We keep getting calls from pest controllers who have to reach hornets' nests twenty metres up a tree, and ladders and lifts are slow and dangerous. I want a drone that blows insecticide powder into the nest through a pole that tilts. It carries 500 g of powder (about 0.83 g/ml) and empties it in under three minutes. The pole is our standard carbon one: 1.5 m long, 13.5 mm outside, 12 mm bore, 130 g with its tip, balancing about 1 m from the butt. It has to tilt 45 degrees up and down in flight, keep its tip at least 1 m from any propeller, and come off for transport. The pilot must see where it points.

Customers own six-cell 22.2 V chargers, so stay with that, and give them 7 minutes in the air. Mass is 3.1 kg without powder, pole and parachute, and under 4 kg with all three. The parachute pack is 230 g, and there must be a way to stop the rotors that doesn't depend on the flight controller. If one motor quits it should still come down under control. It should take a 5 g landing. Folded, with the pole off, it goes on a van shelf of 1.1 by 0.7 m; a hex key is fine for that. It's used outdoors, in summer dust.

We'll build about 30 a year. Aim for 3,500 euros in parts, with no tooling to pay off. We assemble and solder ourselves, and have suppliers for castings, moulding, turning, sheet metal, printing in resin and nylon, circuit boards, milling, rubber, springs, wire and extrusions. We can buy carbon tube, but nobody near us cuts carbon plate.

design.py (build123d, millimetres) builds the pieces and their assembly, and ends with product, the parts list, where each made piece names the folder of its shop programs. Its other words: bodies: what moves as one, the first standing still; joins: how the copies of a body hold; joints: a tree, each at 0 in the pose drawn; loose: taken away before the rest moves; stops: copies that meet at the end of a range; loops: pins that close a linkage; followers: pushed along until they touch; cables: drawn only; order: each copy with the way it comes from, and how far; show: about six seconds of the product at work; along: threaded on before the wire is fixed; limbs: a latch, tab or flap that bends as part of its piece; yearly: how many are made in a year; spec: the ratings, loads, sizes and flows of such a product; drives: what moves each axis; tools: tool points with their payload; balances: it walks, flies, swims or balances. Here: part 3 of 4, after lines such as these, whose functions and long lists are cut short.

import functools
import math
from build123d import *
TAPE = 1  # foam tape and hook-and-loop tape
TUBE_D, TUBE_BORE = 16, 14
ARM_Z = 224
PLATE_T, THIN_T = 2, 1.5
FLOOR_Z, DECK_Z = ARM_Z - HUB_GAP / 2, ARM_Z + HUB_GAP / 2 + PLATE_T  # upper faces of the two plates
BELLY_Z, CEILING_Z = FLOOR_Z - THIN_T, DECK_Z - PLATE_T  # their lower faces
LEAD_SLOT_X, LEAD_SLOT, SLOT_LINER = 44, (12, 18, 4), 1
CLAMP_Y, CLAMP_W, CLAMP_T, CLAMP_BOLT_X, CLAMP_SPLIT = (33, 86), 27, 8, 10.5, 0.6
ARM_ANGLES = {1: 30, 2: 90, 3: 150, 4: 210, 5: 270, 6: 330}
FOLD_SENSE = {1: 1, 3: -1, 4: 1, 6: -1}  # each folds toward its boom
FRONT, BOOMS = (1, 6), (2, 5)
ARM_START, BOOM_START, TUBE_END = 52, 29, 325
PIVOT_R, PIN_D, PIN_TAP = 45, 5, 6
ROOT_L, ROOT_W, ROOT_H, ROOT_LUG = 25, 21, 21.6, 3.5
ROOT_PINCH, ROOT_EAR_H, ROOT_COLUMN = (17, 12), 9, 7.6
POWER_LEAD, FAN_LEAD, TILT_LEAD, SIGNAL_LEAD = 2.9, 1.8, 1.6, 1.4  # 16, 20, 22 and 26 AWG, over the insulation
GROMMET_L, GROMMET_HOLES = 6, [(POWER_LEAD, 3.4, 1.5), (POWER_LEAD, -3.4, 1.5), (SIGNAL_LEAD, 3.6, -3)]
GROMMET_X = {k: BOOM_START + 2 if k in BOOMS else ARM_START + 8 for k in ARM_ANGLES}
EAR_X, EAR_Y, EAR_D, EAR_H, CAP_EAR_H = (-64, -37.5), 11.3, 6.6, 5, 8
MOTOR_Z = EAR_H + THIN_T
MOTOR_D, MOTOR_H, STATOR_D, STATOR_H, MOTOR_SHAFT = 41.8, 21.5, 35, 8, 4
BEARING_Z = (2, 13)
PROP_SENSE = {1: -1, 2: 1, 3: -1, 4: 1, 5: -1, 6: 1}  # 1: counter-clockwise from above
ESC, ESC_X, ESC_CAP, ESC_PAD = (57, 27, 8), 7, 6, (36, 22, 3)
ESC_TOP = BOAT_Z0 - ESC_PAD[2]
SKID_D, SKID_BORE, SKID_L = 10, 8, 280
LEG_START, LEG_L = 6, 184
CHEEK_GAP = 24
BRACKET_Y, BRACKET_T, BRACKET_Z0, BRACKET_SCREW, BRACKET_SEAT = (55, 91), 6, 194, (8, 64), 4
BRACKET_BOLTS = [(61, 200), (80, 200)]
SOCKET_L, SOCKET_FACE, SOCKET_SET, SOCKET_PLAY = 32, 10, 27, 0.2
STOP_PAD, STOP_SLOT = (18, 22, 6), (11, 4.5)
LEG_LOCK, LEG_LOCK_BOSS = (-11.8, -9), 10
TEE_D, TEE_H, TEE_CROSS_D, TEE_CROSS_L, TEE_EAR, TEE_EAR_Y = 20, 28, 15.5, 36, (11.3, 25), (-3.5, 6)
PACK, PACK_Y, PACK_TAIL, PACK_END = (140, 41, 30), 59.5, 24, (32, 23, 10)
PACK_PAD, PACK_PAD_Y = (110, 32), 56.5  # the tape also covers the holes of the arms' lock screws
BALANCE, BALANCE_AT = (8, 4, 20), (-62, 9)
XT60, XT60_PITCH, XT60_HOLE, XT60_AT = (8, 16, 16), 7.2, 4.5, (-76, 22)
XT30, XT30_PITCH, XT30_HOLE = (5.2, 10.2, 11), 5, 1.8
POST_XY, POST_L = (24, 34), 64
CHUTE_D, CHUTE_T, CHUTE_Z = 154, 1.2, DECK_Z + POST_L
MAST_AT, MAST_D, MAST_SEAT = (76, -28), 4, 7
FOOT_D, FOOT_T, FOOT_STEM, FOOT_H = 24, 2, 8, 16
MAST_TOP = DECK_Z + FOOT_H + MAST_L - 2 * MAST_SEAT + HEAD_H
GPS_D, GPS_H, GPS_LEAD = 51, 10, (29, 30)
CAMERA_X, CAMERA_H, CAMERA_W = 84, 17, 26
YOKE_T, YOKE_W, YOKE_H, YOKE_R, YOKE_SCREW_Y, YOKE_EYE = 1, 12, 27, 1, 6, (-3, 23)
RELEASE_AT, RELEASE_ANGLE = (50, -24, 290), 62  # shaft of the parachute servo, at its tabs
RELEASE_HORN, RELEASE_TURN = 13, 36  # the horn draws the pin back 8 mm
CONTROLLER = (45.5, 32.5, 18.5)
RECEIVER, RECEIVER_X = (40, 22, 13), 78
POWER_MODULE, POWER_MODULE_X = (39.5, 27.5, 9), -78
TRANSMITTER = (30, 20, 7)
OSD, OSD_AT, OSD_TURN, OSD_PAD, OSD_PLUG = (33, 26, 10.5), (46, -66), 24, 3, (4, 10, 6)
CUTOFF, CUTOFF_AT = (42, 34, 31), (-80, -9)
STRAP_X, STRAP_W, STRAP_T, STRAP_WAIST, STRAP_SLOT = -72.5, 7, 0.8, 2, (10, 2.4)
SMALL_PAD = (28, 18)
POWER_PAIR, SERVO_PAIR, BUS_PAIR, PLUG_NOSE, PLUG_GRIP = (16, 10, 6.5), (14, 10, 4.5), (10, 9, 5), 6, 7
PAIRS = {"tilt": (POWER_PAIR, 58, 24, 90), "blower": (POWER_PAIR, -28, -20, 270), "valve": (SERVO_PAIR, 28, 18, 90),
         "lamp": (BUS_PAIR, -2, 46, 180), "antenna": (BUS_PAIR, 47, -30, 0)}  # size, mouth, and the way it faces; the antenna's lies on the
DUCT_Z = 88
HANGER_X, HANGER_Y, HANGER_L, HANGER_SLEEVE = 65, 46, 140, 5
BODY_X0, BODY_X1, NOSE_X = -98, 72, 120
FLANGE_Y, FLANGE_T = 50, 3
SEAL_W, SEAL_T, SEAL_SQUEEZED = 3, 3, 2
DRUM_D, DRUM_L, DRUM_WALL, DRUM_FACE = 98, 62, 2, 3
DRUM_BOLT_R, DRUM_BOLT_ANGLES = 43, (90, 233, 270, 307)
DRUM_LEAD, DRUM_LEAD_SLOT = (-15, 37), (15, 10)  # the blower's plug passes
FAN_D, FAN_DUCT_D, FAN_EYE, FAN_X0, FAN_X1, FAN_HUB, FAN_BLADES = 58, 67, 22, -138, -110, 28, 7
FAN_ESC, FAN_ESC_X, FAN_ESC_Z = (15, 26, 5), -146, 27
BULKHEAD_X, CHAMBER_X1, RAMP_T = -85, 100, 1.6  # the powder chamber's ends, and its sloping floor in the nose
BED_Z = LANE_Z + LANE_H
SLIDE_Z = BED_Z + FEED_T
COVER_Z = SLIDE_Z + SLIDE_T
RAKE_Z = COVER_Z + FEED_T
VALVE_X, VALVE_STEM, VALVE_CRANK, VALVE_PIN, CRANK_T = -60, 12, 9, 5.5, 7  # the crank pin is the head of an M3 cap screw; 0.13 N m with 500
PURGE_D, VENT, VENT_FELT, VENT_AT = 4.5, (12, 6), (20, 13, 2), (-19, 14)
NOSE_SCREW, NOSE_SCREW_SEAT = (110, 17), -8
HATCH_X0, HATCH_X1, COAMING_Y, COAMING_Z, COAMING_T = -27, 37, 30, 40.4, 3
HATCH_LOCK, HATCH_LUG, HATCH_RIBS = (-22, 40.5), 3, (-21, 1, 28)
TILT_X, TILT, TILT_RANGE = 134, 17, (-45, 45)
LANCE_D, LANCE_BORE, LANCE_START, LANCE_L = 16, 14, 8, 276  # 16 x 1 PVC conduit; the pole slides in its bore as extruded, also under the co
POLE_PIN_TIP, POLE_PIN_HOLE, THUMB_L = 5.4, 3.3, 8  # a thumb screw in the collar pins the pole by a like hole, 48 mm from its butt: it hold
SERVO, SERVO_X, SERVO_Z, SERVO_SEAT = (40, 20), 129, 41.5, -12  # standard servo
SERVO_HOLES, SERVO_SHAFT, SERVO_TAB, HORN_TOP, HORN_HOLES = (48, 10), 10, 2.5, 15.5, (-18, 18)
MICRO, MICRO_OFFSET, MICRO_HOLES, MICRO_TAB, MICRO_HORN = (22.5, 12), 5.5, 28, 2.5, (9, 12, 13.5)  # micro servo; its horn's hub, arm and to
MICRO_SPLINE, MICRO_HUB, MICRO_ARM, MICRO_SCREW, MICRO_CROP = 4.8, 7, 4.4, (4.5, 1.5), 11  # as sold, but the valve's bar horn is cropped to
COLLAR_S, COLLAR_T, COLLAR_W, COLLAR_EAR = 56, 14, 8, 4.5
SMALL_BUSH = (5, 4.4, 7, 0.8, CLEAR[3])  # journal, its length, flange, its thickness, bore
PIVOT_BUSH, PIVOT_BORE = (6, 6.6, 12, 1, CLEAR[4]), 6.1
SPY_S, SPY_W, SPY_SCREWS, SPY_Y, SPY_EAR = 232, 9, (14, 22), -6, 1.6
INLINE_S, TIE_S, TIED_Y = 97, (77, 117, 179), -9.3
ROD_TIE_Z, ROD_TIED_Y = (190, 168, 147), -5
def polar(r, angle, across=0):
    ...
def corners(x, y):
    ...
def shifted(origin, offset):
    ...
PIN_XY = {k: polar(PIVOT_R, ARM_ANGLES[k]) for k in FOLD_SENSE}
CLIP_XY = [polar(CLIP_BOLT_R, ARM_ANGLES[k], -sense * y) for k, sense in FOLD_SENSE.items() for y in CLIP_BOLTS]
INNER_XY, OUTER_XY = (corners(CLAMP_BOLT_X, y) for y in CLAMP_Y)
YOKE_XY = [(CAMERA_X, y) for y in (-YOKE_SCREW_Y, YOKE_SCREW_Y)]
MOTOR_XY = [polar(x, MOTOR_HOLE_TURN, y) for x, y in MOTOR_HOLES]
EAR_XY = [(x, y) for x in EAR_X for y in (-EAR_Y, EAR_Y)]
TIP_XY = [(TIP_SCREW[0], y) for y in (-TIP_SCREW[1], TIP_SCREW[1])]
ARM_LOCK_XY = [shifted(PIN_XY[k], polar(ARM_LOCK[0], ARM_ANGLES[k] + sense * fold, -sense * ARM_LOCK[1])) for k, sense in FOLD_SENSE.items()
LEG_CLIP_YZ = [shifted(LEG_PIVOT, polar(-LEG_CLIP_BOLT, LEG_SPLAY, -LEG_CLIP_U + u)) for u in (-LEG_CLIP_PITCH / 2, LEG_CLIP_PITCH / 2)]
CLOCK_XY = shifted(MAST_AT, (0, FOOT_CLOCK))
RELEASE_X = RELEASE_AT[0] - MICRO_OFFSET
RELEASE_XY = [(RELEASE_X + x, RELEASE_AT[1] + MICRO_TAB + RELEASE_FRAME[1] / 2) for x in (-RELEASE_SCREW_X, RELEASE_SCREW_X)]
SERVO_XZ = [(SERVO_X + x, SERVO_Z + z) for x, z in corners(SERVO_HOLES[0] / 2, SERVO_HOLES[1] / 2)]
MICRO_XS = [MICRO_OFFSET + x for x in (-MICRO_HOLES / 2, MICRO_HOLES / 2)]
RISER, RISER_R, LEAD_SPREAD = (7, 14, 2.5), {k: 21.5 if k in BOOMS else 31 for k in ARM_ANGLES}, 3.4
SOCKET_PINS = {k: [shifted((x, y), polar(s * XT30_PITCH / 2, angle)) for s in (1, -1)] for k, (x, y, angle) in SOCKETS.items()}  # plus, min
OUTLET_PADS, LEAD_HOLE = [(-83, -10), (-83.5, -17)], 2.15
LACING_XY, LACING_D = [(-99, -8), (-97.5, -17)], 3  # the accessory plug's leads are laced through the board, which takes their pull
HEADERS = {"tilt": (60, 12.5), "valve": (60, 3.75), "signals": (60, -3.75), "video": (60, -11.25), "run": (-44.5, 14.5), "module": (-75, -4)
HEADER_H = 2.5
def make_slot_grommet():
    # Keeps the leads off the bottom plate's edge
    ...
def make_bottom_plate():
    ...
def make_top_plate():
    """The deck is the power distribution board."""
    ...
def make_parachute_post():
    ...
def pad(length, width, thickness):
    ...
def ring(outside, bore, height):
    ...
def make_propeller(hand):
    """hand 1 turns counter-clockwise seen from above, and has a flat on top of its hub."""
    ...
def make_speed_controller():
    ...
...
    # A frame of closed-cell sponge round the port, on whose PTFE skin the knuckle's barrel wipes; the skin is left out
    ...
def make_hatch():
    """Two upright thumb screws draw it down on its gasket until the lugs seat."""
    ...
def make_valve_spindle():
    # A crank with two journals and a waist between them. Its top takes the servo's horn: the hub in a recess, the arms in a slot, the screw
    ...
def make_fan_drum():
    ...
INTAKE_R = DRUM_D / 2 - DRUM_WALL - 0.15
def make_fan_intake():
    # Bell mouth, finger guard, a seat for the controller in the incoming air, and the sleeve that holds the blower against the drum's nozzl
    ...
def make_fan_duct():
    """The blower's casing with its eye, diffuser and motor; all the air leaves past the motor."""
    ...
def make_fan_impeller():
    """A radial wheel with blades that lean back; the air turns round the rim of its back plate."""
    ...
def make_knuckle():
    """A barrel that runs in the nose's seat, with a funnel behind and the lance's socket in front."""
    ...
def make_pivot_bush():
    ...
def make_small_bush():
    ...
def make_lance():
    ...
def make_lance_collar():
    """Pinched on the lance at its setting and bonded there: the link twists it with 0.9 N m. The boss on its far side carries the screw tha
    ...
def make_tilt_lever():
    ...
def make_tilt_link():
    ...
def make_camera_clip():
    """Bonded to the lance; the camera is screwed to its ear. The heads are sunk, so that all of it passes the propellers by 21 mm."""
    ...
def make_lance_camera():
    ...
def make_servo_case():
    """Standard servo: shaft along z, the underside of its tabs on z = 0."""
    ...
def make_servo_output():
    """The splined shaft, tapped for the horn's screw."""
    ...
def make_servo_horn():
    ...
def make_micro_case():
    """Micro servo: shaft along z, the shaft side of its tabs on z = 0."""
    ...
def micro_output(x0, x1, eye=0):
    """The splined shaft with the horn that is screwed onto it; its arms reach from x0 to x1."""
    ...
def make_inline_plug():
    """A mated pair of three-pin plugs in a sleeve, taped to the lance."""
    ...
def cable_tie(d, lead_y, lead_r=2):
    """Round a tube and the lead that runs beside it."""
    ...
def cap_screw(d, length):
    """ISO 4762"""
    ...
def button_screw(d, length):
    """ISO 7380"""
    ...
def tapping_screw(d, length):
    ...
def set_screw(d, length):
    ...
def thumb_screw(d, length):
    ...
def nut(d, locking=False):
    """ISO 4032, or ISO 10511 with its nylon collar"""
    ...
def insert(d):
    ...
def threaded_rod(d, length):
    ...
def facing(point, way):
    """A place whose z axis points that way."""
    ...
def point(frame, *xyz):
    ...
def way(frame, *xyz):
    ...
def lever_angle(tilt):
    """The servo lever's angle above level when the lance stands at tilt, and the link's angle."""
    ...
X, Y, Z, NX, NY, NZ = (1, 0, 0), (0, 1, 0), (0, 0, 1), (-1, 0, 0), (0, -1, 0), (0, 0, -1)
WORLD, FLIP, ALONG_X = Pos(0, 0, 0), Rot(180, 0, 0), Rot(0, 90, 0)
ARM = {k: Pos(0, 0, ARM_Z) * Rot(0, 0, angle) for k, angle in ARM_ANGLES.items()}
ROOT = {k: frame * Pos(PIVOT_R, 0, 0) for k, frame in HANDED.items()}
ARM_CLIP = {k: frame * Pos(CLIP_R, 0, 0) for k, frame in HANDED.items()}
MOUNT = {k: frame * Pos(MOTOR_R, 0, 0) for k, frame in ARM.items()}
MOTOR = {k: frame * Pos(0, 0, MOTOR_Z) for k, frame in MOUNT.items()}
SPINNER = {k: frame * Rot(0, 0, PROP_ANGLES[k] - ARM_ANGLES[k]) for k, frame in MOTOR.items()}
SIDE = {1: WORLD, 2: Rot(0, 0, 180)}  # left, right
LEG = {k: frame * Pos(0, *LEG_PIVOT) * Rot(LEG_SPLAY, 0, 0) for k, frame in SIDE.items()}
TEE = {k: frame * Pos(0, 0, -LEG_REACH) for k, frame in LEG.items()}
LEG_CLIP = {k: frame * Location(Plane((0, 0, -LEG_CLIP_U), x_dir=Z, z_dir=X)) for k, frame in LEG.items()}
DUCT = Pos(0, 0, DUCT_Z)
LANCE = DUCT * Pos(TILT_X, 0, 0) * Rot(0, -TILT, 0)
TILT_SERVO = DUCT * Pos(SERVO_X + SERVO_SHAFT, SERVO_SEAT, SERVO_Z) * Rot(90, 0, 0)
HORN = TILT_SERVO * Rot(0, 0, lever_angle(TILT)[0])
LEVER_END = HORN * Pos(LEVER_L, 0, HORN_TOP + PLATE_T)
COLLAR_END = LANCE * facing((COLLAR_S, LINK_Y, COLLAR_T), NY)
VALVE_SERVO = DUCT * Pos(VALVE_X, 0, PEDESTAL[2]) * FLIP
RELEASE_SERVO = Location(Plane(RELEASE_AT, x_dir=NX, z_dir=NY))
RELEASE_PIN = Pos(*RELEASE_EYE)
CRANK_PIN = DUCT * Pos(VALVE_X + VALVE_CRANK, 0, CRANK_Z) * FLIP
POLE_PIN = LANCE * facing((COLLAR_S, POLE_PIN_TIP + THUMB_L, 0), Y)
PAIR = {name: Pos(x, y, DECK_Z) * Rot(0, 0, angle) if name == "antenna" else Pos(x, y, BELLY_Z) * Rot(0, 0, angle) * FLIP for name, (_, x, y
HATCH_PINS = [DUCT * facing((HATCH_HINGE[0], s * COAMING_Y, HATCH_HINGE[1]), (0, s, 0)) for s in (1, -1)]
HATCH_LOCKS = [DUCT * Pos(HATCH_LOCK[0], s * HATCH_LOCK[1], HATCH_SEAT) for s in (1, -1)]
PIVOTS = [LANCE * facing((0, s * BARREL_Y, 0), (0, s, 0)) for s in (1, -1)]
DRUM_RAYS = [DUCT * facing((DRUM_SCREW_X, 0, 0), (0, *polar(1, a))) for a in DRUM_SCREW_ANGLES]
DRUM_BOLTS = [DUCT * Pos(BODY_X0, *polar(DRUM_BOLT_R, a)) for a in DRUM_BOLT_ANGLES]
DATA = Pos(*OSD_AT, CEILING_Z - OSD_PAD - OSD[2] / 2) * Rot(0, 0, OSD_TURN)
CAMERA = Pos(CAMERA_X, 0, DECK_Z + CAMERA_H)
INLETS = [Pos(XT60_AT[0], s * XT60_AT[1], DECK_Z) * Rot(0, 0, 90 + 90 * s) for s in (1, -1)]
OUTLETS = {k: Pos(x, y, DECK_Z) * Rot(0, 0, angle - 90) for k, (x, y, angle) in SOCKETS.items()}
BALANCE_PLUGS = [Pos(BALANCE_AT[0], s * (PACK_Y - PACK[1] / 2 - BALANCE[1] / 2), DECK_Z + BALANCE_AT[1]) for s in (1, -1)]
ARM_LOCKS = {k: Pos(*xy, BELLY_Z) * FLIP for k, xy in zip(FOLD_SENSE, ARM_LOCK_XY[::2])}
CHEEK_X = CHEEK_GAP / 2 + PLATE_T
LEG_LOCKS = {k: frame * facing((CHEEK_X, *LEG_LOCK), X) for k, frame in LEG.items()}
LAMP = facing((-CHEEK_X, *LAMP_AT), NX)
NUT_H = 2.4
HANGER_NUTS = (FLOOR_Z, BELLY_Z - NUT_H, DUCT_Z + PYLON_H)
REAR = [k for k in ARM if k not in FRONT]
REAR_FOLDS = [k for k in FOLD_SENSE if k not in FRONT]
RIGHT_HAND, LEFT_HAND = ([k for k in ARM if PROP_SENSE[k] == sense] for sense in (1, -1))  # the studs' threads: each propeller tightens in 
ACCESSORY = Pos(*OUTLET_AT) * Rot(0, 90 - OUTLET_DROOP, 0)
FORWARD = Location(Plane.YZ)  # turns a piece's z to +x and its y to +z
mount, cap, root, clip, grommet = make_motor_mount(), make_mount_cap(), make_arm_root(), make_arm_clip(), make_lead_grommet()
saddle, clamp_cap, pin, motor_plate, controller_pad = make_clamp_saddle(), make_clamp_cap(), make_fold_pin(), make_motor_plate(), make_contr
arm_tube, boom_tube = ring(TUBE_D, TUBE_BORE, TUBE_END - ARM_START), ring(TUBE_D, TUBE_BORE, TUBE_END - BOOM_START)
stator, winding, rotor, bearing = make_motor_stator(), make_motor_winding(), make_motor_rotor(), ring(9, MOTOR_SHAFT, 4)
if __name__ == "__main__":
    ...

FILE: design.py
    propeller_ccw, propeller_cw, controller = make_propeller(1), make_propeller(-1), make_speed_controller()
    bracket, cheek, socket, sleeve, stop = make_leg_bracket(), make_leg_cheek(), make_leg_socket(), make_leg_sleeve(), make_leg_stop()
    leg_clip, tee, buffer = make_leg_clip(), make_skid_tee(), make_skid_buffer()
    leg_tube, skid = ring(TUBE_D, TUBE_BORE, LEG_L), ring(SKID_D, SKID_BORE, SKID_L)
    post, battery, balance_plug = make_parachute_post(), make_battery(), boxed(BALANCE, 0.5)
    xt60_socket, xt60_plug, xt30_socket, xt30_plug = xt_socket(XT60, XT60_PITCH, XT60_HOLE, 3.5), xt_plug(XT60), xt_socket(XT30, XT30_PITCH, XT30_HOLE, 2.5), xt_plug(XT30)
    thumb, pivot_bush, small_bush, micro, tie = thumb_screw(3, THUMB_L), make_pivot_bush(), make_small_bush(), make_micro_case(), cable_tie(LANCE_D, TIED_Y)
    tape, pack_tape, rod_tie = pad(*SMALL_PAD, TAPE), pad(*PACK_PAD, TAPE), cable_tie(HANGER_SLEEVE, ROD_TIED_Y, 2.6)
    hanger, hanger_sleeve = threaded_rod(3, HANGER_L), ring(HANGER_SLEEVE, 3.1, HANGER_NUTS[1] - HANGER_NUTS[2] - NUT_H)
    m2x5 = cap_screw(2, 5)
    m25x5, m25x6, m25x10, m25x12, m25x18, m25x30 = (button_screw(2.5, length) for length in (5, 6, 10, 12, 18, 30))
    m3x5, m3x6, m3x10, m3x12, m3x25, m3x35 = (button_screw(3, length) for length in (5, 6, 10, 12, 25, 35))
    m4x12, m4x30 = (button_screw(4, length) for length in (12, 30))
    power_socket, power_plug, bus_socket, bus_plug = (half(size) for size in (POWER_PAIR, BUS_PAIR) for half in (cable_socket, cable_plug))
    grub, small_tapper, long_tapper, tapper = set_screw(3, 4), tapping_screw(2.2, 9.5), tapping_screw(2.2, 13), tapping_screw(2.9, 9.5)
    nut25, nut3, lock_nut, washer = nut(2.5), nut(3), nut(3, True), ring(7, 3.2, 0.5)
    insert25, insert3, insert4 = insert(2.5), insert(3), insert(4)
    slot_grommet = make_slot_grommet()
    bush_top = SMALL_BUSH[1] + SMALL_BUSH[3]
    cheek_bolts = [(k, y, z) for k in SIDE for y, z in BRACKET_BOLTS + LEG_CLIP_YZ]

    assembly = Compound(children=[
        Pos(0, 0, BELLY_Z) * make_bottom_plate(),  # Bottom plate-1
        *[Pos(x, 0, BELLY_Z) * slot_grommet for x in (LEAD_SLOT_X, -LEAD_SLOT_X)],  # Slot grommet
        Pos(0, 0, CEILING_Z) * make_top_plate(),  # Top plate-1
        *[ARM[k] * Pos(r, 0, 0) * FORWARD * Rot(0, 0, 180) * saddle for k in BOOMS for r in CLAMP_Y],  # Clamp saddle
        *[ARM[k] * Pos(r, 0, 0) * FORWARD * clamp_cap for k in BOOMS for r in CLAMP_Y],  # Clamp cap
        *[Pos(*xy, BELLY_Z) * FLIP * m25x6 for xy in INNER_XY],  # Saddle screw
        *[Pos(*xy, DECK_Z) * m25x18 for xy in INNER_XY + OUTER_XY],  # Clamp bolt
        *[Pos(*xy, FLOOR_Z) * pin for xy in PIN_XY.values()],  # Fold pin
        *[Pos(*xy, z) * turn * m25x6 for z, turn in ((BELLY_Z, FLIP), (DECK_Z, WORLD)) for xy in PIN_XY.values()],  # Pin screw
        *[Pos(*xy, DECK_Z) * m25x30 for xy in CLIP_XY],  # Hub bolt
        *[Pos(*xy, BELLY_Z) * FLIP * nut25 for xy in CLIP_XY],  # Hub nut

        *[ARM[k] * Pos(ARM_START, 0, 0) * ALONG_X * arm_tube for k in FOLD_SENSE],  # Arm tube
        *[ARM[k] * Pos(BOOM_START, 0, 0) * ALONG_X * boom_tube for k in BOOMS],  # Boom tube
        *[ARM[k] * Pos(GROMMET_X[k], 0, 0) * grommet for k in ARM],  # Lead grommet
        *[ROOT[k] * root for k in FRONT],  # Front arm root
        *[ROOT[k] * root for k in REAR_FOLDS],  # Rear arm root
        *[ROOT[k] * Pos(*ROOT_PINCH, ROOT_EAR_H / 2) * m25x12 for k in ROOT],  # Root screw
        *[ROOT[k] * Pos(*ROOT_PINCH, -ROOT_EAR_H / 2) * FLIP * nut25 for k in ROOT],  # Root nut
        *[Pos(*xy, ARM_Z + ROOT_H / 2) * insert3 for xy in ARM_LOCK_XY[::2]],  # Root insert
        *[place * m3x25 for place in ARM_LOCKS.values()],  # Arm lock screw
        *[ARM_CLIP[k] * clip for k in FRONT],  # Front arm clip
        *[ARM_CLIP[k] * clip for k in REAR_FOLDS],  # Rear arm clip
        *[MOUNT[k] * mount for k in FRONT],  # Front motor mount
        *[MOUNT[k] * mount for k in REAR],  # Motor mount
        *[MOUNT[k] * cap for k in FRONT],  # Front mount cap
        *[MOUNT[k] * cap for k in REAR],  # Mount cap
        *[MOUNT[k] * Pos(x, y, EAR_H if x == EAR_X[0] else MOTOR_Z) * long_tapper for k in ARM for x, y in EAR_XY],  # Cap screw
        *[MOUNT[k] * Pos(*xy, MOTOR_Z) * small_tapper for k in ARM for xy in TIP_XY],  # Motor plate screw
        *[MOUNT[k] * Pos(0, 0, EAR_H) * motor_plate for k in ARM],  # Motor plate
        *[MOUNT[k] * Pos(*xy, EAR_H) * FLIP * m3x5 for k in ARM for xy in MOTOR_XY],  # Motor screw
        *[MOTOR[k] * stator for k in RIGHT_HAND],  # Motor stator
        *[MOTOR[k] * winding for k in RIGHT_HAND],  # Motor winding
        *[MOTOR[k] * Pos(0, 0, z) * bearing for k in RIGHT_HAND for z in BEARING_Z],  # Motor bearing
        *[SPINNER[k] * rotor for k in RIGHT_HAND],  # Motor rotor
        *[SPINNER[k] * Pos(0, 0, MOTOR_H) * propeller_ccw for k in RIGHT_HAND],  # Propeller CCW
        *[MOTOR[k] * stator for k in LEFT_HAND],  # CW motor stator
        *[MOTOR[k] * winding for k in LEFT_HAND],  # CW motor winding
        *[MOTOR[k] * Pos(0, 0, z) * bearing for k in LEFT_HAND for z in BEARING_Z],  # CW motor bearing
        *[SPINNER[k] * rotor for k in LEFT_HAND],  # CW motor rotor
        *[SPINNER[k] * Pos(0, 0, MOTOR_H) * propeller_cw for k in LEFT_HAND],  # Propeller CW
        *[MOUNT[k] * Pos(ESC_X, 0, ESC_TOP) * controller_pad for k in ARM],  # Controller pad
        *[MOUNT[k] * Pos(ESC_X, 0, ESC_TOP) * controller for k in ARM],  # Speed controller

        *[SIDE[k] * bracket for k in SIDE],  # Leg bracket
        *[Pos(*xy, BELLY_Z) * insert25 for xy in corners(*BRACKET_SCREW)],  # Bracket insert
        *[Pos(*xy, BELLY_Z - BRACKET_SEAT) * FLIP * m25x10 for xy in OUTER_XY],  # Bracket bolt
        *[Pos(*xy, FLOOR_Z) * m25x6 for xy in corners(*BRACKET_SCREW)],  # Bracket screw
        *[SIDE[k] * Pos(x, 0, 0) * FORWARD * cheek for k in SIDE for x in (CHEEK_GAP / 2, -CHEEK_X)],  # Leg cheek
        *[SIDE[k] * facing((-CHEEK_X, y, z), NX) * m3x35 for k, y, z in cheek_bolts],  # Cheek bolt
        *[SIDE[k] * facing((CHEEK_X, y, z), X) * lock_nut for k, y, z in cheek_bolts],  # Cheek nut
        *[LEG[k] * facing((-CHEEK_GAP / 2, 0, 0), X) * sleeve for k in SIDE],  # Leg sleeve
        *[LEG[k] * facing((-CHEEK_X, 0, 0), NX) * m3x35 for k in SIDE],  # Leg bolt
        *[LEG[k] * facing((CHEEK_X, 0, 0), X) * lock_nut for k in SIDE],  # Leg nut
        *[LEG_CLIP[k] * leg_clip for k in SIDE],  # Leg clip
        *[LEG[k] * socket for k in SIDE],  # Leg socket
        *[LEG[k] * facing((0, TUBE_D / 2 + 4.5, -SOCKET_SET), Y) * insert3 for k in SIDE],  # Socket insert
        *[LEG[k] * facing((0, TUBE_D / 2 + 4, -SOCKET_SET), Y) * grub for k in SIDE],  # Socket set screw
        *[LEG[k] * facing((SOCKET_PLAY - CHEEK_GAP / 2, *LEG_LOCK), NX) * insert4 for k in SIDE],  # Lock insert
        *[place * m4x30 for place in LEG_LOCKS.values()],  # Leg lock screw
        *[LEG[k] * Pos(0, SOCKET_FACE, -STOP_PAD[1] / 2) * Rot(-90, 0, 0) * stop for k in SIDE],  # Leg stop
        *[LEG[k] * Pos(0, 0, -LEG_START - LEG_L) * leg_tube for k in SIDE],  # Leg tube
        *[TEE[k] * tee for k in SIDE],  # Skid tee
        *[TEE[k] * facing((s * TEE_EAR[0], TEE_EAR_Y[0], TEE_EAR[1]), NY) * small_tapper for k in SIDE for s in (1, -1)],  # Tee screw
        *[TEE[k] * facing((-SKID_L / 2, 0, 0), X) * skid for k in SIDE],  # Skid
        *[TEE[k] * Rot(0, 0, a) * Pos(SKID_L / 2, 0, 0) * buffer for k in SIDE for a in (0, 180)],  # Skid buffer

        *[Pos(x, 0, FLOOR_Z) * tape for x in (0, RECEIVER_X, POWER_MODULE_X)],  # Foam tape
        Pos(POWER_MODULE_X, 0, FLOOR_Z + TAPE + POWER_MODULE[2]) * tape,  # Foam tape-4
        Pos(*CUTOFF_AT, BELLY_Z - TAPE) * tape,  # Foam tape-5
        Pos(0, 0, FLOOR_Z + TAPE) * boxed(CONTROLLER, 3),  # Flight controller-1
        Pos(RECEIVER_X, 0, FLOOR_Z + TAPE) * boxed(RECEIVER),  # Receiver-1
        Pos(POWER_MODULE_X, 0, FLOOR_Z + TAPE) * boxed(POWER_MODULE),  # Power module-1
        Pos(POWER_MODULE_X, 0, FLOOR_Z + 2 * TAPE + POWER_MODULE[2]) * boxed(TRANSMITTER),  # Video transmitter-1
        Pos(*CUTOFF_AT, BELLY_Z - TAPE) * make_cutoff_unit(),  # Cut-off unit-1
        Pos(STRAP_X, 0, 0) * make_unit_strap(),  # Unit strap-1
        *[PAIR[name] * power_socket for name in ("tilt", "blower")],  # Dispenser socket
        *[PAIR[name] * power_plug for name in ("tilt", "blower")],  # Dispenser plug
        PAIR["valve"] * cable_socket(SERVO_PAIR),  # Servo socket-1
        PAIR["valve"] * cable_plug(SERVO_PAIR),  # Servo plug-1
        *[PAIR[name] * bus_socket for name in ("lamp", "antenna")],  # Bus socket
        *[PAIR[name] * bus_plug for name in ("lamp", "antenna")],  # Bus plug
        DATA * Pos(0, 0, OSD[2] / 2) * pad(*SMALL_PAD, OSD_PAD),  # Module tape-1
        DATA * make_data_module(),  # Data module-1
        DATA * make_module_plug(),  # Module plug-1
        LAMP * make_status_lamp(),  # Status lamp-1
        ACCESSORY * make_accessory_plug(),  # Accessory plug-1
        *[Pos(0, s * PACK_PAD_Y, DECK_Z) * pack_tape for s in (1, -1)],  # Battery tape
        *[Pos(0, s * PACK_Y, DECK_Z + TAPE) * battery for s in (1, -1)],  # Battery
        *[place * balance_plug for place in BALANCE_PLUGS],  # Balance plug
        *[place * xt60_socket for place in INLETS],  # Battery socket
        *[place * Pos(0, 0, XT60[2] / 2) * xt60_plug for place in INLETS],  # Battery plug
        *[place * xt30_socket for place in OUTLETS.values()],  # Lead socket
        *[place * Pos(0, 0, XT30[2] / 2) * xt30_plug for place in OUTLETS.values()],  # Lead plug
        *[Pos(*xy, DECK_Z) * post for xy in corners(*POST_XY)],  # Parachute post
        *[Pos(*xy, z) * turn * m25x6 for z, turn in ((CEILING_Z, FLIP), (CHUTE_Z + CHUTE_T, WORLD)) for xy in corners(*POST_XY)],  # Post screw
        Pos(0, 0, CHUTE_Z) * make_parachute_plate(),  # Parachute plate-1
        Pos(RELEASE_X, RELEASE_AT[1] + MICRO_TAB, CHUTE_Z) * make_release_frame(),  # Release frame-1
        *[Pos(*xy, CHUTE_Z) * insert25 for xy in RELEASE_XY],  # Frame insert
        *[Pos(*xy, CHUTE_Z + CHUTE_T) * m25x5 for xy in RELEASE_XY],  # Frame screw
        RELEASE_SERVO * micro,  # Release servo case-1
        RELEASE_SERVO * Rot(0, 0, RELEASE_ANGLE) * micro_output(-2.5, RELEASE_HORN + 2.5, RELEASE_HORN),  # Release servo horn-1
        RELEASE_PIN * make_release_pin(),  # Release pin-1
        *[RELEASE_SERVO * Pos(x, 0, 0) * small_tapper for x in MICRO_XS],  # Micro servo screw
        Pos(*MAST_AT, DECK_Z) * make_mast_foot(),  # Mast foot-1
        Pos(*MAST_AT, CEILING_Z) * FLIP * m3x6,  # Mast screw-1
        Pos(*CLOCK_XY, CEILING_Z) * FLIP * m25x5,  # Foot screw-1
        Pos(*MAST_AT, DECK_Z + FOOT_H - MAST_SEAT) * make_mast_rod(),  # Mast rod-1
        Pos(*MAST_AT, MAST_TOP) * FLIP * make_mast_head(),  # Mast head-1
        Pos(*MAST_AT, MAST_TOP) * make_gps_antenna(),  # GPS antenna-1
        Pos(CAMERA_X, 0, DECK_Z) * make_camera_yoke(),  # Camera yoke-1
        *[Pos(*xy, DECK_Z + YOKE_T) * m25x6 for xy in YOKE_XY],  # Yoke screw
        *[Pos(*xy, CEILING_Z) * FLIP * nut25 for xy in YOKE_XY],  # Yoke nut
        CAMERA * make_pilot_camera(),  # Pilot camera-1
        CAMERA * make_pilot_lens(),  # Pilot camera lens-1
        *[CAMERA * facing((0, s * (CAMERA_W / 2 + YOKE_T), 0), (0, s, 0)) * m2x5 for s in (1, -1)],  # Camera screw

        *[Pos(*xy, FLOOR_Z + NUT_H + 0.1) * hanger for xy in corners(HANGER_X, HANGER_Y)],  # Hanger rod
        *[Pos(*xy, z) * nut3 for z in HANGER_NUTS for xy in corners(HANGER_X, HANGER_Y)],  # Hanger nut
        *[Pos(*xy, DUCT_Z - FLANGE_T) * FLIP * lock_nut for xy in corners(HANGER_X, HANGER_Y)],  # Shell nut
        *[Pos(*xy, HANGER_NUTS[2] + NUT_H) * hanger_sleeve for xy in corners(HANGER_X, HANGER_Y)],  # Hanger sleeve
        *[Pos(HANGER_X, HANGER_Y, z) * ALONG_X * rod_tie for z in ROD_TIE_Z],  # Rod tie
        DUCT * make_upper_shell(),  # Upper shell-1
        DUCT * make_lower_shell(),  # Lower shell-1
        DUCT * Pos(0, 0, -SEAL_SQUEEZED / 2) * make_shell_gasket(),  # Shell gasket-1
        *[DUCT * Pos(*xy) * FLIP * insert3 for xy in NOSE_XY],  # Nose insert
        *[DUCT * Pos(*xy, NOSE_SCREW_SEAT) * FLIP * m3x12 for xy in NOSE_XY],  # Nose screw
        DUCT * Pos(BULKHEAD_X - 1 - VENT_FELT[2], *VENT_AT) * FORWARD * make_vent_felt(),  # Vent felt-1
        DUCT * Pos(0, 0, BED_Z) * make_feeder_floor(),  # Feeder floor-1
        DUCT * Pos(0, 0, SLIDE_Z) * make_dosing_slide(),  # Dosing slide-1

        DUCT * Pos(0, 0, COVER_Z) * make_feeder_cover(),  # Feeder cover-1
        DUCT * Pos(0, 0, RAKE_Z) * make_powder_rake(),  # Powder rake-1
        DUCT * make_fan_drum(),  # Fan drum-1
        *[bolt * facing((-DRUM_FACE, 0, 0), NX) * m3x12 for bolt in DRUM_BOLTS],  # Drum bolt
        *[bolt * facing((DRUM_FACE, 0, 0), X) * lock_nut for bolt in DRUM_BOLTS],  # Drum nut
        DUCT * make_fan_intake(),  # Fan intake-1
        *[ray * Pos(0, 0, INTAKE_R - 0.1) * insert3 for ray in DRUM_RAYS],  # Intake insert
        *[ray * Pos(0, 0, DRUM_D / 2 - 0.4) * m3x6 for ray in DRUM_RAYS],  # Intake screw
        DUCT * make_fan_duct(),  # Fan duct-1
        DUCT * make_fan_impeller(),  # Fan impeller-1
        DUCT * Pos(FAN_ESC_X, 0, FAN_ESC_Z - FAN_ESC[2]) * boxed(FAN_ESC),  # Fan controller-1
        DUCT * Pos(VALVE_X, 0, 0) * make_valve_spindle(),  # Valve spindle-1
        CRANK_PIN * insert3,  # Crank insert-1
        CRANK_PIN * cap_screw(3, 5),  # Crank screw-1
        VALVE_SERVO * micro,  # Valve servo case-1
        VALVE_SERVO * micro_output(-MICRO_CROP / 2, MICRO_CROP / 2),  # Valve servo horn-1
        *[VALVE_SERVO * Pos(x, 0, -MICRO_TAB) * FLIP * small_tapper for x in MICRO_XS],  # Micro servo screw
        DUCT * Pos(0, 0, COAMING_Z) * make_hatch_gasket(),  # Hatch gasket-1
        DUCT * make_hatch(),  # Hatch-1
        *[place * insert3 for place in HATCH_PINS + HATCH_LOCKS],  # Hatch insert
        *[place * small_bush for place in (*HATCH_PINS, LEVER_END, COLLAR_END)],  # Small bush
        *[place * Pos(0, 0, bush_top) * m3x10 for place in HATCH_PINS],  # Hinge screw
        *[place * Pos(0, 0, HATCH_LUG) * thumb for place in HATCH_LOCKS],  # Hatch thumb screw

        DUCT * Pos(TILT_X, 0, 0) * make_knuckle_seal(),  # Knuckle seal-1
        LANCE * make_knuckle(),  # Knuckle-1
        *[place * insert4 for place in PIVOTS],  # Pivot insert
        *[place * pivot_bush for place in PIVOTS],  # Pivot bush
        *[place * Pos(0, 0, PIVOT_BUSH[1] + PIVOT_BUSH[3]) * m4x12 for place in PIVOTS],  # Pivot screw
        LANCE * Pos(LANCE_START, 0, 0) * ALONG_X * make_lance(),  # Lance-1
        LANCE * Pos(COLLAR_S, 0, 0) * make_lance_collar(),  # Lance collar-1
        POLE_PIN * insert3,  # Collar insert-1
        POLE_PIN * thumb,  # Pole thumb screw-1
        COLLAR_END * Pos(0, 0, bush_top) * cap_screw(3, 45),  # Collar bolt-1
        LANCE * facing((COLLAR_S, COLLAR_EAR, COLLAR_T), Y) * lock_nut,  # Collar nut-1
        TILT_SERVO * make_servo_case(),  # Tilt servo case-1
        HORN * make_servo_output(),  # Tilt servo output-1
        HORN * make_servo_horn(),  # Tilt servo horn-1
        HORN * Pos(0, 0, HORN_TOP) * m3x6,  # Horn screw-1
        *[DUCT * facing((x, SERVO_SEAT - SERVO_TAB, z), NY) * washer for x, z in SERVO_XZ],  # Servo washer
        *[DUCT * facing((x, SERVO_SEAT - SERVO_TAB - 0.5, z), NY) * tapper for x, z in SERVO_XZ],  # Servo screw
        HORN * Pos(0, 0, HORN_TOP) * make_tilt_lever(),  # Tilt lever-1
        *[HORN * Pos(x, 0, HORN_TOP + PLATE_T) * m25x5 for x in HORN_HOLES],  # Lever screw
        LEVER_END * Pos(0, 0, bush_top) * m3x12,  # Link bolt-1
        LEVER_END * Pos(0, 0, -PLATE_T) * FLIP * lock_nut,  # Link nut-1
        LEVER_END * Pos(0, 0, 0.2) * Rot(0, 0, lever_angle(TILT)[1] - lever_angle(TILT)[0]) * make_tilt_link(),  # Tilt link-1
        LANCE * Pos(SPY_S, 0, 0) * make_camera_clip(),  # Camera clip-1
        LANCE * Pos(SPY_S, 0, 0) * make_lance_camera(),  # Lance camera-1
        *[LANCE * facing((SPY_S, SPY_Y - SPY_EAR, z), NY) * m2x5 for z in SPY_SCREWS],  # Lance camera screw
        LANCE * Pos(INLINE_S, 0, 0) * make_inline_plug(),  # Inline plug-1
        *[LANCE * Pos(s, 0, 0) * tie for s in TIE_S],  # Cable tie
    ])


# ---------------------------------------------------------------- names of copies

def copies(name, *numbers):
    return [f"{name}-{n}" for n in numbers]


def batch(name, k, each):
    """The k-th set of copies."""
    return copies(name, *range((k - 1) * each + 1, k * each + 1))


def coloured(name, k):
    """The front arms have red fittings, the others black ones."""
    if k in FRONT:
        return f"Front {name}-{FRONT.index(k) + 1}"
    return f"Rear {name}-{REAR_FOLDS.index(k) + 1}" if name.startswith("arm") else f"{name.capitalize()}-{REAR.index(k) + 1}"


FOLD_NO = {k: n for n, k in enumerate(FOLD_SENSE, 1)}
TUBE = {k: f"Boom tube-{BOOMS.index(k) + 1}" if k in BOOMS else f"Arm tube-{FOLD_NO[k]}" for k in ARM}
PROPELLER = {k: f"Propeller {'CCW' if PROP_SENSE[k] > 0 else 'CW'}-{(k + 1) // 2}" for k in ARM}
ARM_BODY = {k: "frame" if k in BOOMS else f"arm {k}" for k in ARM}
PAIR_PIECE = {"tilt": "Dispenser {}-1", "blower": "Dispenser {}-2", "valve": "Servo {}-1", "lamp": "Bus {}-1", "antenna": "Bus {}-2"}
LEG_NAME = {1: "left leg", 2: "right leg"}


def motor(k):
    """What the names of its parts begin with, and its number among the motors of its hand."""
    return "Motor" if k in RIGHT_HAND else "CW motor", (k + 1) // 2


STATOR, WINDING, ROTOR = ({k: "{} {part}-{}".format(*motor(k), part=part) for k in ARM} for part in ("stator", "winding", "rotor"))


def motor_parts(k):
    name, n = motor(k)
    return [STATOR[k], WINDING[k], *batch(f"{name} bearing", n, 2)]


def arm_parts(k):
    return [TUBE[k], coloured("arm root", k), f"Lead grommet-{k}", *(f"Root {name}-{FOLD_NO[k]}" for name in ("screw", "nut", "insert")), coloured("motor mount", k), coloured("mount cap", k),
            *batch("Cap screw", k, 4), *batch("Motor plate screw", k, 2), f"Motor plate-{k}",
            *batch("Motor screw", k, 4), *motor_parts(k), f"Controller pad-{k}", f"Speed controller-{k}"]


def leg_parts(k):
    return [*(f"{name}-{k}" for name in ("Leg socket", "Socket insert", "Lock insert", "Socket set screw", "Leg stop", "Leg tube", "Skid tee", "Skid")),
            *batch("Tee screw", k, 2), *batch("Skid buffer", k, 2)]


# ---------------------------------------------------------------- order of assembly

def put(names, toward=None, travel=40):
    step = {"put": [names] if isinstance(names, str) else list(names)}
    return {**step, "from": list(toward), "travel": travel} if toward else step


def group(name, toward, travel, *steps):
    return [{"group": name, "steps": list(steps)}, put(f"@{name}", toward, travel)]


def arm_steps(k):
    inward = way(ARM[k], *NX)
    steps = [put(coloured("motor mount", k)), put(TUBE[k], NZ, 20), put(coloured("mount cap", k), NZ, 20),
             *group(f"motor {k}", Z, 30, put(f"Motor plate-{k}"), put([*motor_parts(k), ROTOR[k]], Z, 20), put(batch("Motor screw", k, 4), NZ, 10)),
             put(batch("Cap screw", k, 4), Z, 20), put(batch("Motor plate screw", k, 2), Z, 12), put(f"Controller pad-{k}", NZ, 10), put(f"Speed controller-{k}", NZ, 20),
             put(f"Lead grommet-{k}", inward, 20)]
    if k in FOLD_SENSE:
        steps += [put(coloured("arm clip", k), inward, 60), put(coloured("arm root", k), inward, 30), put(f"Root insert-{FOLD_NO[k]}", Z, 10),
                  put(f"Root screw-{FOLD_NO[k]}", way(ROOT[k], *Z), 20), put(f"Root nut-{FOLD_NO[k]}", way(ROOT[k], *NZ), 10)]
    return group(f"arm {k}", Z, 40, *steps)


def leg_steps(k):
    ahead, behind, out, up, down = (way(LEG[k], *v) for v in (X, NX, Y, Z, NZ))
    bolts, nuts = batch("Cheek bolt", k, 4), batch("Cheek nut", k, 4)
    return [*group(f"leg {k}", down, 60,
                   put(f"Skid tee-{k}"), put(f"Skid-{k}", ahead, 170), put(f"Skid buffer-{2 * k - 1}", ahead, 30), put(f"Skid buffer-{2 * k}", behind, 30), put(f"Leg tube-{k}", up, 30),
                   put(batch("Tee screw", k, 2), way(LEG[k], *NY), 15), put(f"Leg clip-{k}", up, 60), put(f"Leg socket-{k}", up, 35),
                   put(f"Socket insert-{k}", out, 10), put(f"Socket set screw-{k}", out, 10), put(f"Lock insert-{k}", behind, 10), put(f"Leg stop-{k}", out, 10), put(f"Leg sleeve-{k}", ahead, 30)),
            put(f"Leg cheek-{2 * k - 1}", ahead, 20), put(f"Leg cheek-{2 * k}", behind, 20), put([*bolts, f"Leg bolt-{k}"], behind, 40), put([*nuts, f"Leg nut-{k}"], ahead, 12),
            put(f"Leg lock screw-{k}", ahead, 35)]


def each(name, places, travel=12, first=1):
    return [put(f"{name}-{n}", way(place, *Z), travel) for n, place in enumerate(places, first)]


def plug_in(name, lift=10, *onward):
    return {"put": [PAIR_PIECE[name].format("plug")], "path": [way(PAIR[name], PLUG_NOSE + 1, 0, 0), way(PAIR[name], 0, 0, lift), *onward]}


ORDER = [
    put("Bottom plate-1"), put(copies("Slot grommet", 1, 2), NZ, 10),
    *(step for k in SIDE for step in group(f"bracket {k}", NZ, 20, put(f"Leg bracket-{k}"), put(batch("Bracket insert", k, 2), Z, 10))),
    put(batch("Bracket screw", 1, 4), Z, 10), put(batch("Clamp saddle", 1, 4), Z, 20), put(batch("Saddle screw", 1, 4), NZ, 10), put(batch("Bracket bolt", 1, 4), NZ, 25),
    put(batch("Hanger rod", 1, 4), NZ, 10), put(batch("Hanger nut", 1, 4), Z, 10), put(batch("Hanger nut", 2, 4), NZ, 140),
    put(batch("Hanger sleeve", 1, 4), NZ, 140), put(batch("Hanger nut", 3, 4), NZ, 70),
    put(batch("Fold pin", 1, 4), Z, 10), put(batch("Pin screw", 1, 4), NZ, 10),
    *(step for k in ARM for step in arm_steps(k)),
    put(batch("Clamp cap", 1, 4), Z, 20),
    put(copies("Foam tape", 1, 2, 3), Z, 30), put(["Flight controller-1", "Receiver-1", "Power module-1"], Z, 30), put("Foam tape-4", Z, 20), put("Video transmitter-1", Z, 20),
    *group("deck", Z, 30,
           put("Top plate-1"), put(copies("Battery socket", 1, 2), Z, 10), put(batch("Lead socket", 1, 7), Z, 10), put(batch("Parachute post", 1, 4), Z, 10), put(batch("Post screw", 1, 4), NZ, 10),
           put("Camera yoke-1", Z, 10), put(copies("Yoke screw", 1, 2), Z, 35), put(copies("Yoke nut", 1, 2), NZ, 10), put(["Pilot camera-1", "Pilot camera lens-1"], Z, 30),
           put("Camera screw-1", Y, 8), put("Camera screw-2", NY, 8), put("Mast foot-1", Z, 10), put(["Mast screw-1", "Foot screw-1"], NZ, 10),
           put("Module tape-1", NZ, 10), put("Data module-1", NZ, 20)),
    put(batch("Pin screw", 2, 4), Z, 10), put(batch("Clamp bolt", 1, 8), Z, 22), put(batch("Hub bolt", 1, 8), Z, 35), put(batch("Hub nut", 1, 8), NZ, 10),
    put(batch("Arm lock screw", 1, 4), NZ, 30), put(batch("Lead plug", 1, 7), Z, 10), {"put": ["Module plug-1"], "path": [way(DATA, -5, 0, 0), way(DATA, 0, -30, 0)]},
    *(step for k in SIDE for step in leg_steps(k)),
    put([PAIR_PIECE[name].format("socket") for name in ("tilt", "blower", "valve", "lamp")], NZ, 10), put("Bus socket-2", Z, 10),
    put("Status lamp-1", NX, 15), plug_in("lamp"), put("Foam tape-5", NZ, 10), put("Cut-off unit-1", NZ, 20), put("Unit strap-1") | {"in_place": "tied"}, put("Accessory plug-1", NX, 30),
    *group("dispenser", NZ, 80,
           put("Lower shell-1"), put("Shell gasket-1", Z, 10), *(put(f"{name}-1", Z, 25) for name in ("Feeder floor", "Dosing slide", "Feeder cover", "Powder rake")),
           *group("upper shell", Z, 60, put("Upper shell-1"), *each("Hatch insert", HATCH_PINS + HATCH_LOCKS, 8), put(copies("Nose insert", 1, 2), NZ, 8), put("Hatch gasket-1", Z, 10),
                  {"put": ["Vent felt-1"], "path": [[-5, 0, 0], [0, 0, -30]]}, *group("crank", NZ, 70, put("Valve spindle-1"), put("Crank insert-1", NZ, 8), put("Crank screw-1", NZ, 8))),
           put(copies("Nose screw", 1, 2), NZ, 25),
           put("Fan drum-1", NX, 20), put(batch("Drum bolt", 1, 4), NX, 70), *({"put": [f"Drum nut-{n}"], "path": [[8, 0, 0], [0, 0, math.copysign(60, 180 - angle)]]} for n, angle in enumerate(DRUM_BOLT_ANGLES, 1)),
           *group("fan", NX, 60, put("Fan intake-1"), *each("Intake insert", DRUM_RAYS), put("Fan controller-1", X, 45), put(["Fan duct-1", "Fan impeller-1"], X, 50)),
           *each("Intake screw", DRUM_RAYS),
           put(["Valve servo case-1", "Valve servo horn-1"], Z, 30), put(copies("Micro servo screw", 3, 4), Z, 25),
           put("Hatch-1", Z, 20), *each("Small bush", HATCH_PINS, 8), *each("Hinge screw", HATCH_PINS, 11), put(copies("Hatch thumb screw", 1, 2), Z, 10), put("Knuckle seal-1", X, 40),
           *group("lance", X, 50, put("Knuckle-1"), *each("Pivot insert", PIVOTS), put("Lance-1", way(LANCE, *X), 25), put("Lance collar-1", way(LANCE, *X), 240),
                  put("Collar insert-1", Y, 8), put("Pole thumb screw-1", Y, 10),
                  put("Inline plug-1", NY, 10), put(batch("Cable tie", 1, 3)) | {"in_place": "tied"},
                  *group("lance camera", way(LANCE, *X), 70, put("Camera clip-1"), put("Lance camera-1", Y, 15), put(copies("Lance camera screw", 1, 2), NY, 12))),
           *each("Pivot bush", PIVOTS), *each("Pivot screw", PIVOTS, 15),
           put(["Tilt servo case-1", "Tilt servo output-1"], NY, 40), put(batch("Servo washer", 1, 4), NY, 20), put(batch("Servo screw", 1, 4), NY, 20),
           put("Tilt servo horn-1", NY, 10), put("Horn screw-1", NY, 10), put("Tilt lever-1", NY, 10), put(copies("Lever screw", 1, 2), NY, 10), put("Tilt link-1", NY, 10), put(copies("Small bush", 3, 4), NY, 10),
           put(["Link bolt-1", "Collar bolt-1"], NY, 50), put(["Link nut-1", "Collar nut-1"], Y, 8)),
    put(batch("Shell nut", 1, 4), NZ, 15), *(plug_in(name) for name in ("tilt", "blower", "valve")), put(batch("Rod tie", 1, 3)) | {"in_place": "tied"},
    put(copies("Battery tape", 1, 2), Z, 10), *(put([f"Battery-{n}", f"Balance plug-{n}"], Z, 30) for n in (1, 2)), put(copies("Battery plug", 1, 2), Z, 20),
    *group("parachute plate", Z, 20, put("Release frame-1"), put(copies("Frame insert", 1, 2), Z, 10), put("Release pin-1", X, 15), put(["Release servo case-1", "Release servo horn-1"], NY, 25),
           put(copies("Micro servo screw", 1, 2), NY, 20), put("Parachute plate-1", Z, 10), put(copies("Frame screw", 1, 2), Z, 10)),
    put(batch("Post screw", 2, 4), Z, 10), put("Mast rod-1", Z, 15), put("Mast head-1", Z, 15), put("GPS antenna-1", Z, 10), plug_in("antenna", TAPE + PACK[2] + 0.5, [0, -70, 0]),
    put(PROPELLER.values(), Z, 20),
]


# ---------------------------------------------------------------- wiring

def cable(d, colour, *stops):
    """Stops are (body, frame, point, direction), point and direction in that frame."""
    return {"d": d, "finish": f"{colour} plastic", "through": [[body, point(frame, *at), way(frame, *Vector(toward).normalized())] for body, frame, at, toward in stops]}


def fixed(*stops):
    return [("frame", WORLD, at, toward) for at, toward in stops]


def backward(stops):
    return [(body, frame, at, tuple(-v for v in toward)) for body, frame, at, toward in stops[::-1]]


def ribbon(d, colours, across, *stops):
    """Cores side by side; they lie across that way at the last stop, and follow the bends without a twist."""
    cores = [cable(d, colour, *stops) for colour in colours]
    across, last = Vector(across), None
    for n in reversed(range(len(stops))):
        toward = Vector(cores[0]["through"][n][2])
        across = (across - (toward if last is None else (last + toward) / (1 + last.dot(toward))) * across.dot(toward)).normalized()
        for k, core in enumerate(cores):
            core["through"][n][1] = [round(v, 3) for v in Vector(core["through"][n][1]) + across * d * (k - (len(cores) - 1) / 2)]
        last = toward
    return cores


def into_socket(name, y=0):
    length, _, height = PAIRS[name][0]
    return ("frame", PAIR[name], (-length, y, height / 2), X)


def from_plug(name, y=0):
    return ("frame", PAIR[name], (PLUG_GRIP, y, PAIRS[name][0][2] / 2), X)


def loop_to_plug(start, plug, span=19):
    """From a slot up, over, and down into a plug; the loop leans away where the two lie closer than span. It is the lead's slack."""
    start, plug = Vector(*start, DECK_Z + 1.5 * XT30[2]), Vector(*plug, DECK_Z + 1.5 * XT30[2])
    toward = (plug - start).normalized()
    rise = plug - toward * max(span, (plug - start).length)
    crown = (rise + plug) / 2 + Vector(Z) * min((plug - rise).length / 2, 12)
    return fixed(((start.X, start.Y, CEILING_Z), Z), (tuple(rise), Z), (tuple(crown), tuple(toward)), (tuple(plug), NZ))


def arm_cables(k):
    body, inner, outer, z = ARM_BODY[k], ESC_X - ESC[0] / 2, ESC_X + ESC[0] / 2, ESC_TOP - ESC[2] / 2
    at_mount = lambda *stops: [(body, MOUNT[k], *stop) for stop in stops]
    in_grommet = lambda y, z: [(body, ARM[k], (x, y, z), NX) for x in (GROMMET_X[k] + GROMMET_L, GROMMET_X[k])]
    past_pin = lambda d, y, z: [] if k in BOOMS else [(body, ARM[k], (PIVOT_R, math.copysign((ROOT_COLUMN + d) / 2 + 0.1, y), z), NX)]
    leads, plus = [], FOLD_SENSE.get(k, -1)
    for s, colour, pin in zip((plus, -plus), POLES, SOCKET_PINS[k]):
        y, lead_z = s * GROMMET_HOLES[0][1], GROMMET_HOLES[0][2]
        leads.append(cable(POWER_LEAD, colour, *at_mount(((inner, s * 2.6, z + 2), NX), ((-38, s * 2.6, -1.5), NX)), *in_grommet(y, lead_z), *past_pin(POWER_LEAD, y, lead_z),
                           *loop_to_plug(polar(RISER_R[k], ARM_ANGLES[k], s * LEAD_SPREAD), pin)))
    _, y, lead_z = GROMMET_HOLES[2]
    if k in BOOMS:
        socket = [("frame", ARM[k], (CONTROLLER[1] / 2, y, lead_z), NX)]
    else:
        socket = fixed(((*(math.copysign(size, v) for size, v in zip((CONTROLLER[0] / 2, 13), PIN_XY[k])), ARM_Z + lead_z), way(ARM[k], *NX)))
    leads.append(cable(SIGNAL_LEAD, "orange", *at_mount(((inner, 0, z + 1), NX), ((-38, 0, -3), NX)), *in_grommet(y, lead_z), *past_pin(SIGNAL_LEAD, y, lead_z), *socket))
    top = MOTOR_Z + 1.6
    for s in (1, 0, -1):
        leads.append(cable(POWER_LEAD, "black", *at_mount(((outer, 5 * s, z), X), ((outer + (top - z) / 2 + 3, 4 * s, (top + z) / 2 - 1), Z), ((outer - 3, 3 * s, top), NX), ((19, 3 * s, top), NX))))
    return leads


def battery_cables():
    """Each lead arches from the pack's tail to its plug. The balance lead, seven cores in a sleeve, is for the charger: the packs are charged off the aircraft."""
    leads = []
    for s in (1, -1):
        for colour, x, y, pin in (("red", -89, 50, -XT60_PITCH / 2), ("black", -85, 46, XT60_PITCH / 2)):
            tail, plug = Vector(x, s * y, DECK_Z + 24), Vector(XT60_AT[0], s * (XT60_AT[1] + pin), DECK_Z + 1.5 * XT60[2])
            span = plug - tail
            leads.append(cable(3.4, colour, *fixed((tuple(tail), Z), (tuple(tail + span / 2 + Vector(Z) * span.length * 0.45), tuple(span)), (tuple(plug), NZ))))
        plug = point(BALANCE_PLUGS[s < 0], -BALANCE[0] / 2, 0, BALANCE[2] / 2)
        leads.append(cable(2.6, "black", *fixed(((-84, s * 42.5, plug[2]), (0.5, -s, 0)), ((-75, plug[1] - s * 0.5, plug[2]), X), (plug, X))))
    return leads


def antenna_cable():
    x, y = MAST_AT
    turns, pitch, radius, top = 9, 4.7, MAST_D / 2 + 1.7, MAST_TOP - 24
    coil = [((x + polar(radius, -90 * n)[0], y + polar(radius, -90 * n)[1], top - pitch * n / 4), (*polar(1, -90 * n - 90), -pitch / (2 * math.pi * radius))) for n in range(4 * turns + 2)]
    return cable(3.2, "black", *fixed(((*shifted(MAST_AT, polar(*GPS_LEAD)), MAST_TOP + GPS_H / 2), (*polar(1, GPS_LEAD[1]), 0)), ((x + 36, y + 7, MAST_TOP + 4), (0, -1, -0.2)), ((x + 22, y - 3, MAST_TOP - 3), (-1, 0.1, -0.3)),
                                      ((x + 8, y + 3, MAST_TOP - 15), (-0.4, 0, -1)), *coil, ((x - 11, y - 4, DECK_Z + 10), (-1, 0.1, -1))), *backward([from_plug("antenna")]))


def from_header(name, dx, y, dx0=0):
    """Up from its plug on the board, over, and down through the top plate's nearer slot."""
    x0, y0 = shifted(HEADERS[name], (dx0, 0))
    x = math.copysign(LEAD_SLOT_X, x0) + dx
    return fixed(((x0, y0, DECK_Z + HEADER_H), Z), ((x0, y0, DECK_Z + 11), Z), (((x0 + x) / 2, (y0 + y) / 2, DECK_Z + 18), (x - x0, y - y0, 0)), ((x, y, DECK_Z + 6), NZ), ((x, y, CEILING_Z - 2), NZ))


def on_lance(*stops):
    return [("lance", LANCE, at, toward) for at, toward in stops]


def from_harness(dx, dz):
    """The data module's harness fans out between the boom's clamp and the arm's root."""
    return fixed(((HARNESS_END[0] + dx, HARNESS_END[1], HARNESS_END[2] + dz), Y))


def to_blower_socket(dx, y):
    """From the bottom plate's rear slot, in a loop, to the blower's socket."""
    return [*fixed(((-LEAD_SLOT_X + 2 + dx, y, BELLY_Z - 1), NZ), ((-35, y + 7, 202 + dx), (1, 0.6, 0))), into_socket("blower", -2 * dx)]


def to_fan(dy, dz):
    """From the blower's plug down past the cut-off unit, through the drum's face and the intake's window to the fan controller."""
    y, z = DRUM_LEAD[0] + dy, DUCT_Z + DRUM_LEAD[1] + dz
    return [from_plug("blower", 0 if dz else -2 * dy),
            *fixed(((-37, dy - 35, 204 + dz), (-1, -0.1, -0.4)), ((-56 - dz, dy - 30, 183 + dz), (-0.5, 0.2, -1)), ((-77 - dz, y - 5, 148), (-0.5, 0.3, -1)),
                   *(((x, y, z), NX) for x in (BODY_X0 + DRUM_FACE + 1, BODY_X0 - DRUM_FACE)), ((FAN_X0 + 6, y - 3, z), (-1, -0.2, -0.1)),
                   ((FAN_ESC_X + 2 * dy, -21, DUCT_Z + FAN_ESC_Z + 3), NZ), ((FAN_ESC_X + 2 * dy, -FAN_ESC[1] / 2, DUCT_Z + FAN_ESC_Z - 2.5), Y))]


# 22.2 V, 35 A in hover and 97 A at most: two packs in parallel (14 AWG) -> XT60 -> top plate
#     -> 2 A fuse -> power module; -> 0.5 A fuse -> cut-off unit; -> 10 A fuse -> accessory plug; -> main switch of ten MOSFETs -> drive rail.
# Drive rail: -> a 20 A fuse and an XT30 for each of six speed controllers (15 A at full thrust, 16 AWG) -> three phases to each motor;
#     -> 10 A fuse -> XT30 -> socket under the hub -> fan controller (5 A, 20 AWG) -> blower; -> three step-down converters, each with its own fuse and current limit.
# 8 V, 5 A: first converter -> JST VH (10 A) -> socket under the hub (8 A) -> tilt servo alone (4.1 A at stall, 22 AWG).
# 6.5 V, 2 A: second converter -> JST XH -> socket under the hub -> valve servo alone (1.3 A at stall).
# 6.5 V, 2 A: third converter -> JST XH -> data module, both cameras and the video transmitter (0.4 A).
# 5 V, 3 A: power module -> flight controller -> receiver; -> socket on the deck -> GPS antenna; -> socket under the hub -> status lamp.
# Signals: receiver -> flight controller -> speed controllers and fan controller; receiver -> top plate -> servos;
#     cameras -> data module -> video transmitter; flight controller -> data module (height, position, pack voltage); receiver -> data module (choice of camera).
#     One switch on the transmitter starts blower and feeder; without the radio link both stand still.
# Stop: the cut-off unit has its own receiver, and a cell that the packs keep charged. Its five-core lead (supply, rail sense, return, stop, run) ends in a locking plug, and a second lead takes return, stop and run through another.
#     The run side of its bistable changeover contact turns the main switch on, which needs run from both plugs and from then on also holds itself: with either lead off nothing starts, but in flight
#     no loose plug, broken core or flat cell stops the rotors. A stop throws the contact over, which opens run and, through either lead, grounds the hold: rotors, blower and servos lose
#     their supply, whatever the flight controller does. Once armed, the unit turns the release servo a second after a stop,
#     or when the drive rail fails; its sense input is pulled up, so an open core is no failure.
POLES, SERVO_LEAD, VIDEO_LEAD = ("red", "black"), ("#7a3a28", "red", "orange"), ("black", "red", "yellow")
MODULE_FRONT, CUTOFF_FRONT = POWER_MODULE_X + POWER_MODULE[0] / 2, CUTOFF_AT[0] + CUTOFF[0] / 2
RECEIVER_REAR, HARNESS_END = RECEIVER_X - RECEIVER[0] / 2, (18.5, -36, FLOOR_Z + 4)
CABLES = [
    *(lead for k in ARM for lead in arm_cables(k)),
    *battery_cables(),
    antenna_cable(),
    *ribbon(1, ["black"] * 4, Y, *fixed(((CONTROLLER[0] / 2, -5, ARM_Z), X), ((LEAD_SLOT_X - 3.5, -5.5, CEILING_Z - 1), Z), ((LEAD_SLOT_X - 3.5, -6, DECK_Z + 5), (0, -0.2, 1)),
                                        ((37, -17, DECK_Z + 12), (-0.5, -1, 0)), ((31.5, -27, DECK_Z + 7), (-0.2, -0.6, -1))), into_socket("antenna")),
    *(cable(SIGNAL_LEAD, colour, *from_header("module", -3.5, y, dx), *fixed(((MODULE_FRONT, y, FLOOR_Z + 6), NX))) for colour, y, dx in zip(POLES, (-1, -3), (1.25, -1.25))),
    *ribbon(0.9, ("red", "white", "black", "blue", "yellow"), Z, *from_header("run", 0, 6), *fixed(((-LEAD_SLOT_X, 6, BELLY_Z), NZ), ((CUTOFF_FRONT, 5, BELLY_Z - 13), NX))),
    *ribbon(0.9, ("black", "blue", "yellow"), Z, *from_header("stop", -3, -6), *fixed(((-LEAD_SLOT_X - 3, -6, BELLY_Z), NZ), ((CUTOFF_FRONT, -6, BELLY_Z - 13), NX))),
    *(cable(FAN_LEAD, colour, *backward(loop_to_plug((-LEAD_SLOT_X + 2 + dy, -3), pin, 12)), *to_blower_socket(dy, -3)) for colour, pin, dy in zip(POLES, SOCKET_PINS["fan"], (-1, 1))),
    cable(SIGNAL_LEAD, "orange", *fixed(((-CONTROLLER[0] / 2, 0, ARM_Z + 3), NX), ((-LEAD_SLOT_X + 2, 0, FLOOR_Z + 6), NZ)), *to_blower_socket(0, 0)),
    *(cable(FAN_LEAD, "black", *to_fan(dy, 0)) for dy in (-1, 1)),
    cable(SIGNAL_LEAD, "#7a3a28", *to_fan(0, 1.6)),
    *(cable(FAN_LEAD, "black", *fixed(((FAN_ESC_X + 2 * n, FAN_ESC[1] / 2, DUCT_Z + FAN_ESC_Z - 2.5), Y), ((FAN_ESC_X + 2 * n, 21, DUCT_Z + FAN_ESC_Z + 3), Z),
                                      ((FAN_X0 + 8, 8 - 2 * n, DUCT_Z + 40), (1, -0.6, 0)), ((FAN_X1 - 7, -2 * n, DUCT_Z + FAN_DUCT_D / 2), (0.5, 0, -1)))) for n in (-1, 0, 1)),
    *(cable(FAN_LEAD, colour, *fixed(((*xy, DECK_Z), Z), (((xy[0] + x) / 2, (xy[1] + y) / 2, DECK_Z + 8), (x - xy[0], y - xy[1], 0)), ((x, y, DECK_Z), NZ), ((x, y, CEILING_Z), NZ),
                                     ((x - 6, y - 2, ARM_Z + 1), (-1, -0.2, -0.7))), ("frame", ACCESSORY, (0, dy, XT60[2] / 2), NZ))
      for colour, xy, (x, y), dy in zip(POLES, OUTLET_PADS, LACING_XY, (XT60_PITCH / 2, -XT60_PITCH / 2))),
    *ribbon(1, SERVO_LEAD, Y, *fixed(((MODULE_FRONT, 10, FLOOR_Z + 4), X), ((-CONTROLLER[0] / 2, 10, FLOOR_Z + 6), X))),
    *ribbon(1, SERVO_LEAD, Y, *fixed(((RECEIVER_REAR, -1.5, FLOOR_Z + 4), NX), ((CONTROLLER[0] / 2, -1.5, FLOOR_Z + 4), NX))),
    *ribbon(1, SERVO_LEAD, Y, *from_header("signals", 3.5, -1), *fixed(((RECEIVER_REAR, -1, FLOOR_Z + 9), X))),
    *ribbon(1, SERVO_LEAD, X, *fixed(((CUTOFF_FRONT, 2.5, BELLY_Z - 7), X), ((-LEAD_SLOT_X - 1, 2.5, BELLY_Z), Z), ((-LEAD_SLOT_X - 1, 2.5, DECK_Z + 20), Z), ((-10, 0, DECK_Z + 44), (1, 0, 0.1)),
                                     ((RELEASE_AT[0] - 14, 8, RELEASE_AT[2] - 3), (1, 0, 0.1)), ((RELEASE_AT[0], RELEASE_AT[1] + 18, RELEASE_AT[2]), NY))),

    # Aerials stand out of the hub, clear of its plates: the receiver's two, the video transmitter's and the cut-off unit's
    *(cable(1.2, "black", *fixed(((RECEIVER_X + RECEIVER[0] / 2, 4 * s, ARM_Z), X), ((112, 9 * s, ARM_Z), (1, s, 0)), ((142, 39 * s, ARM_Z), (1, s, 0)))) for s in (1, -1)),
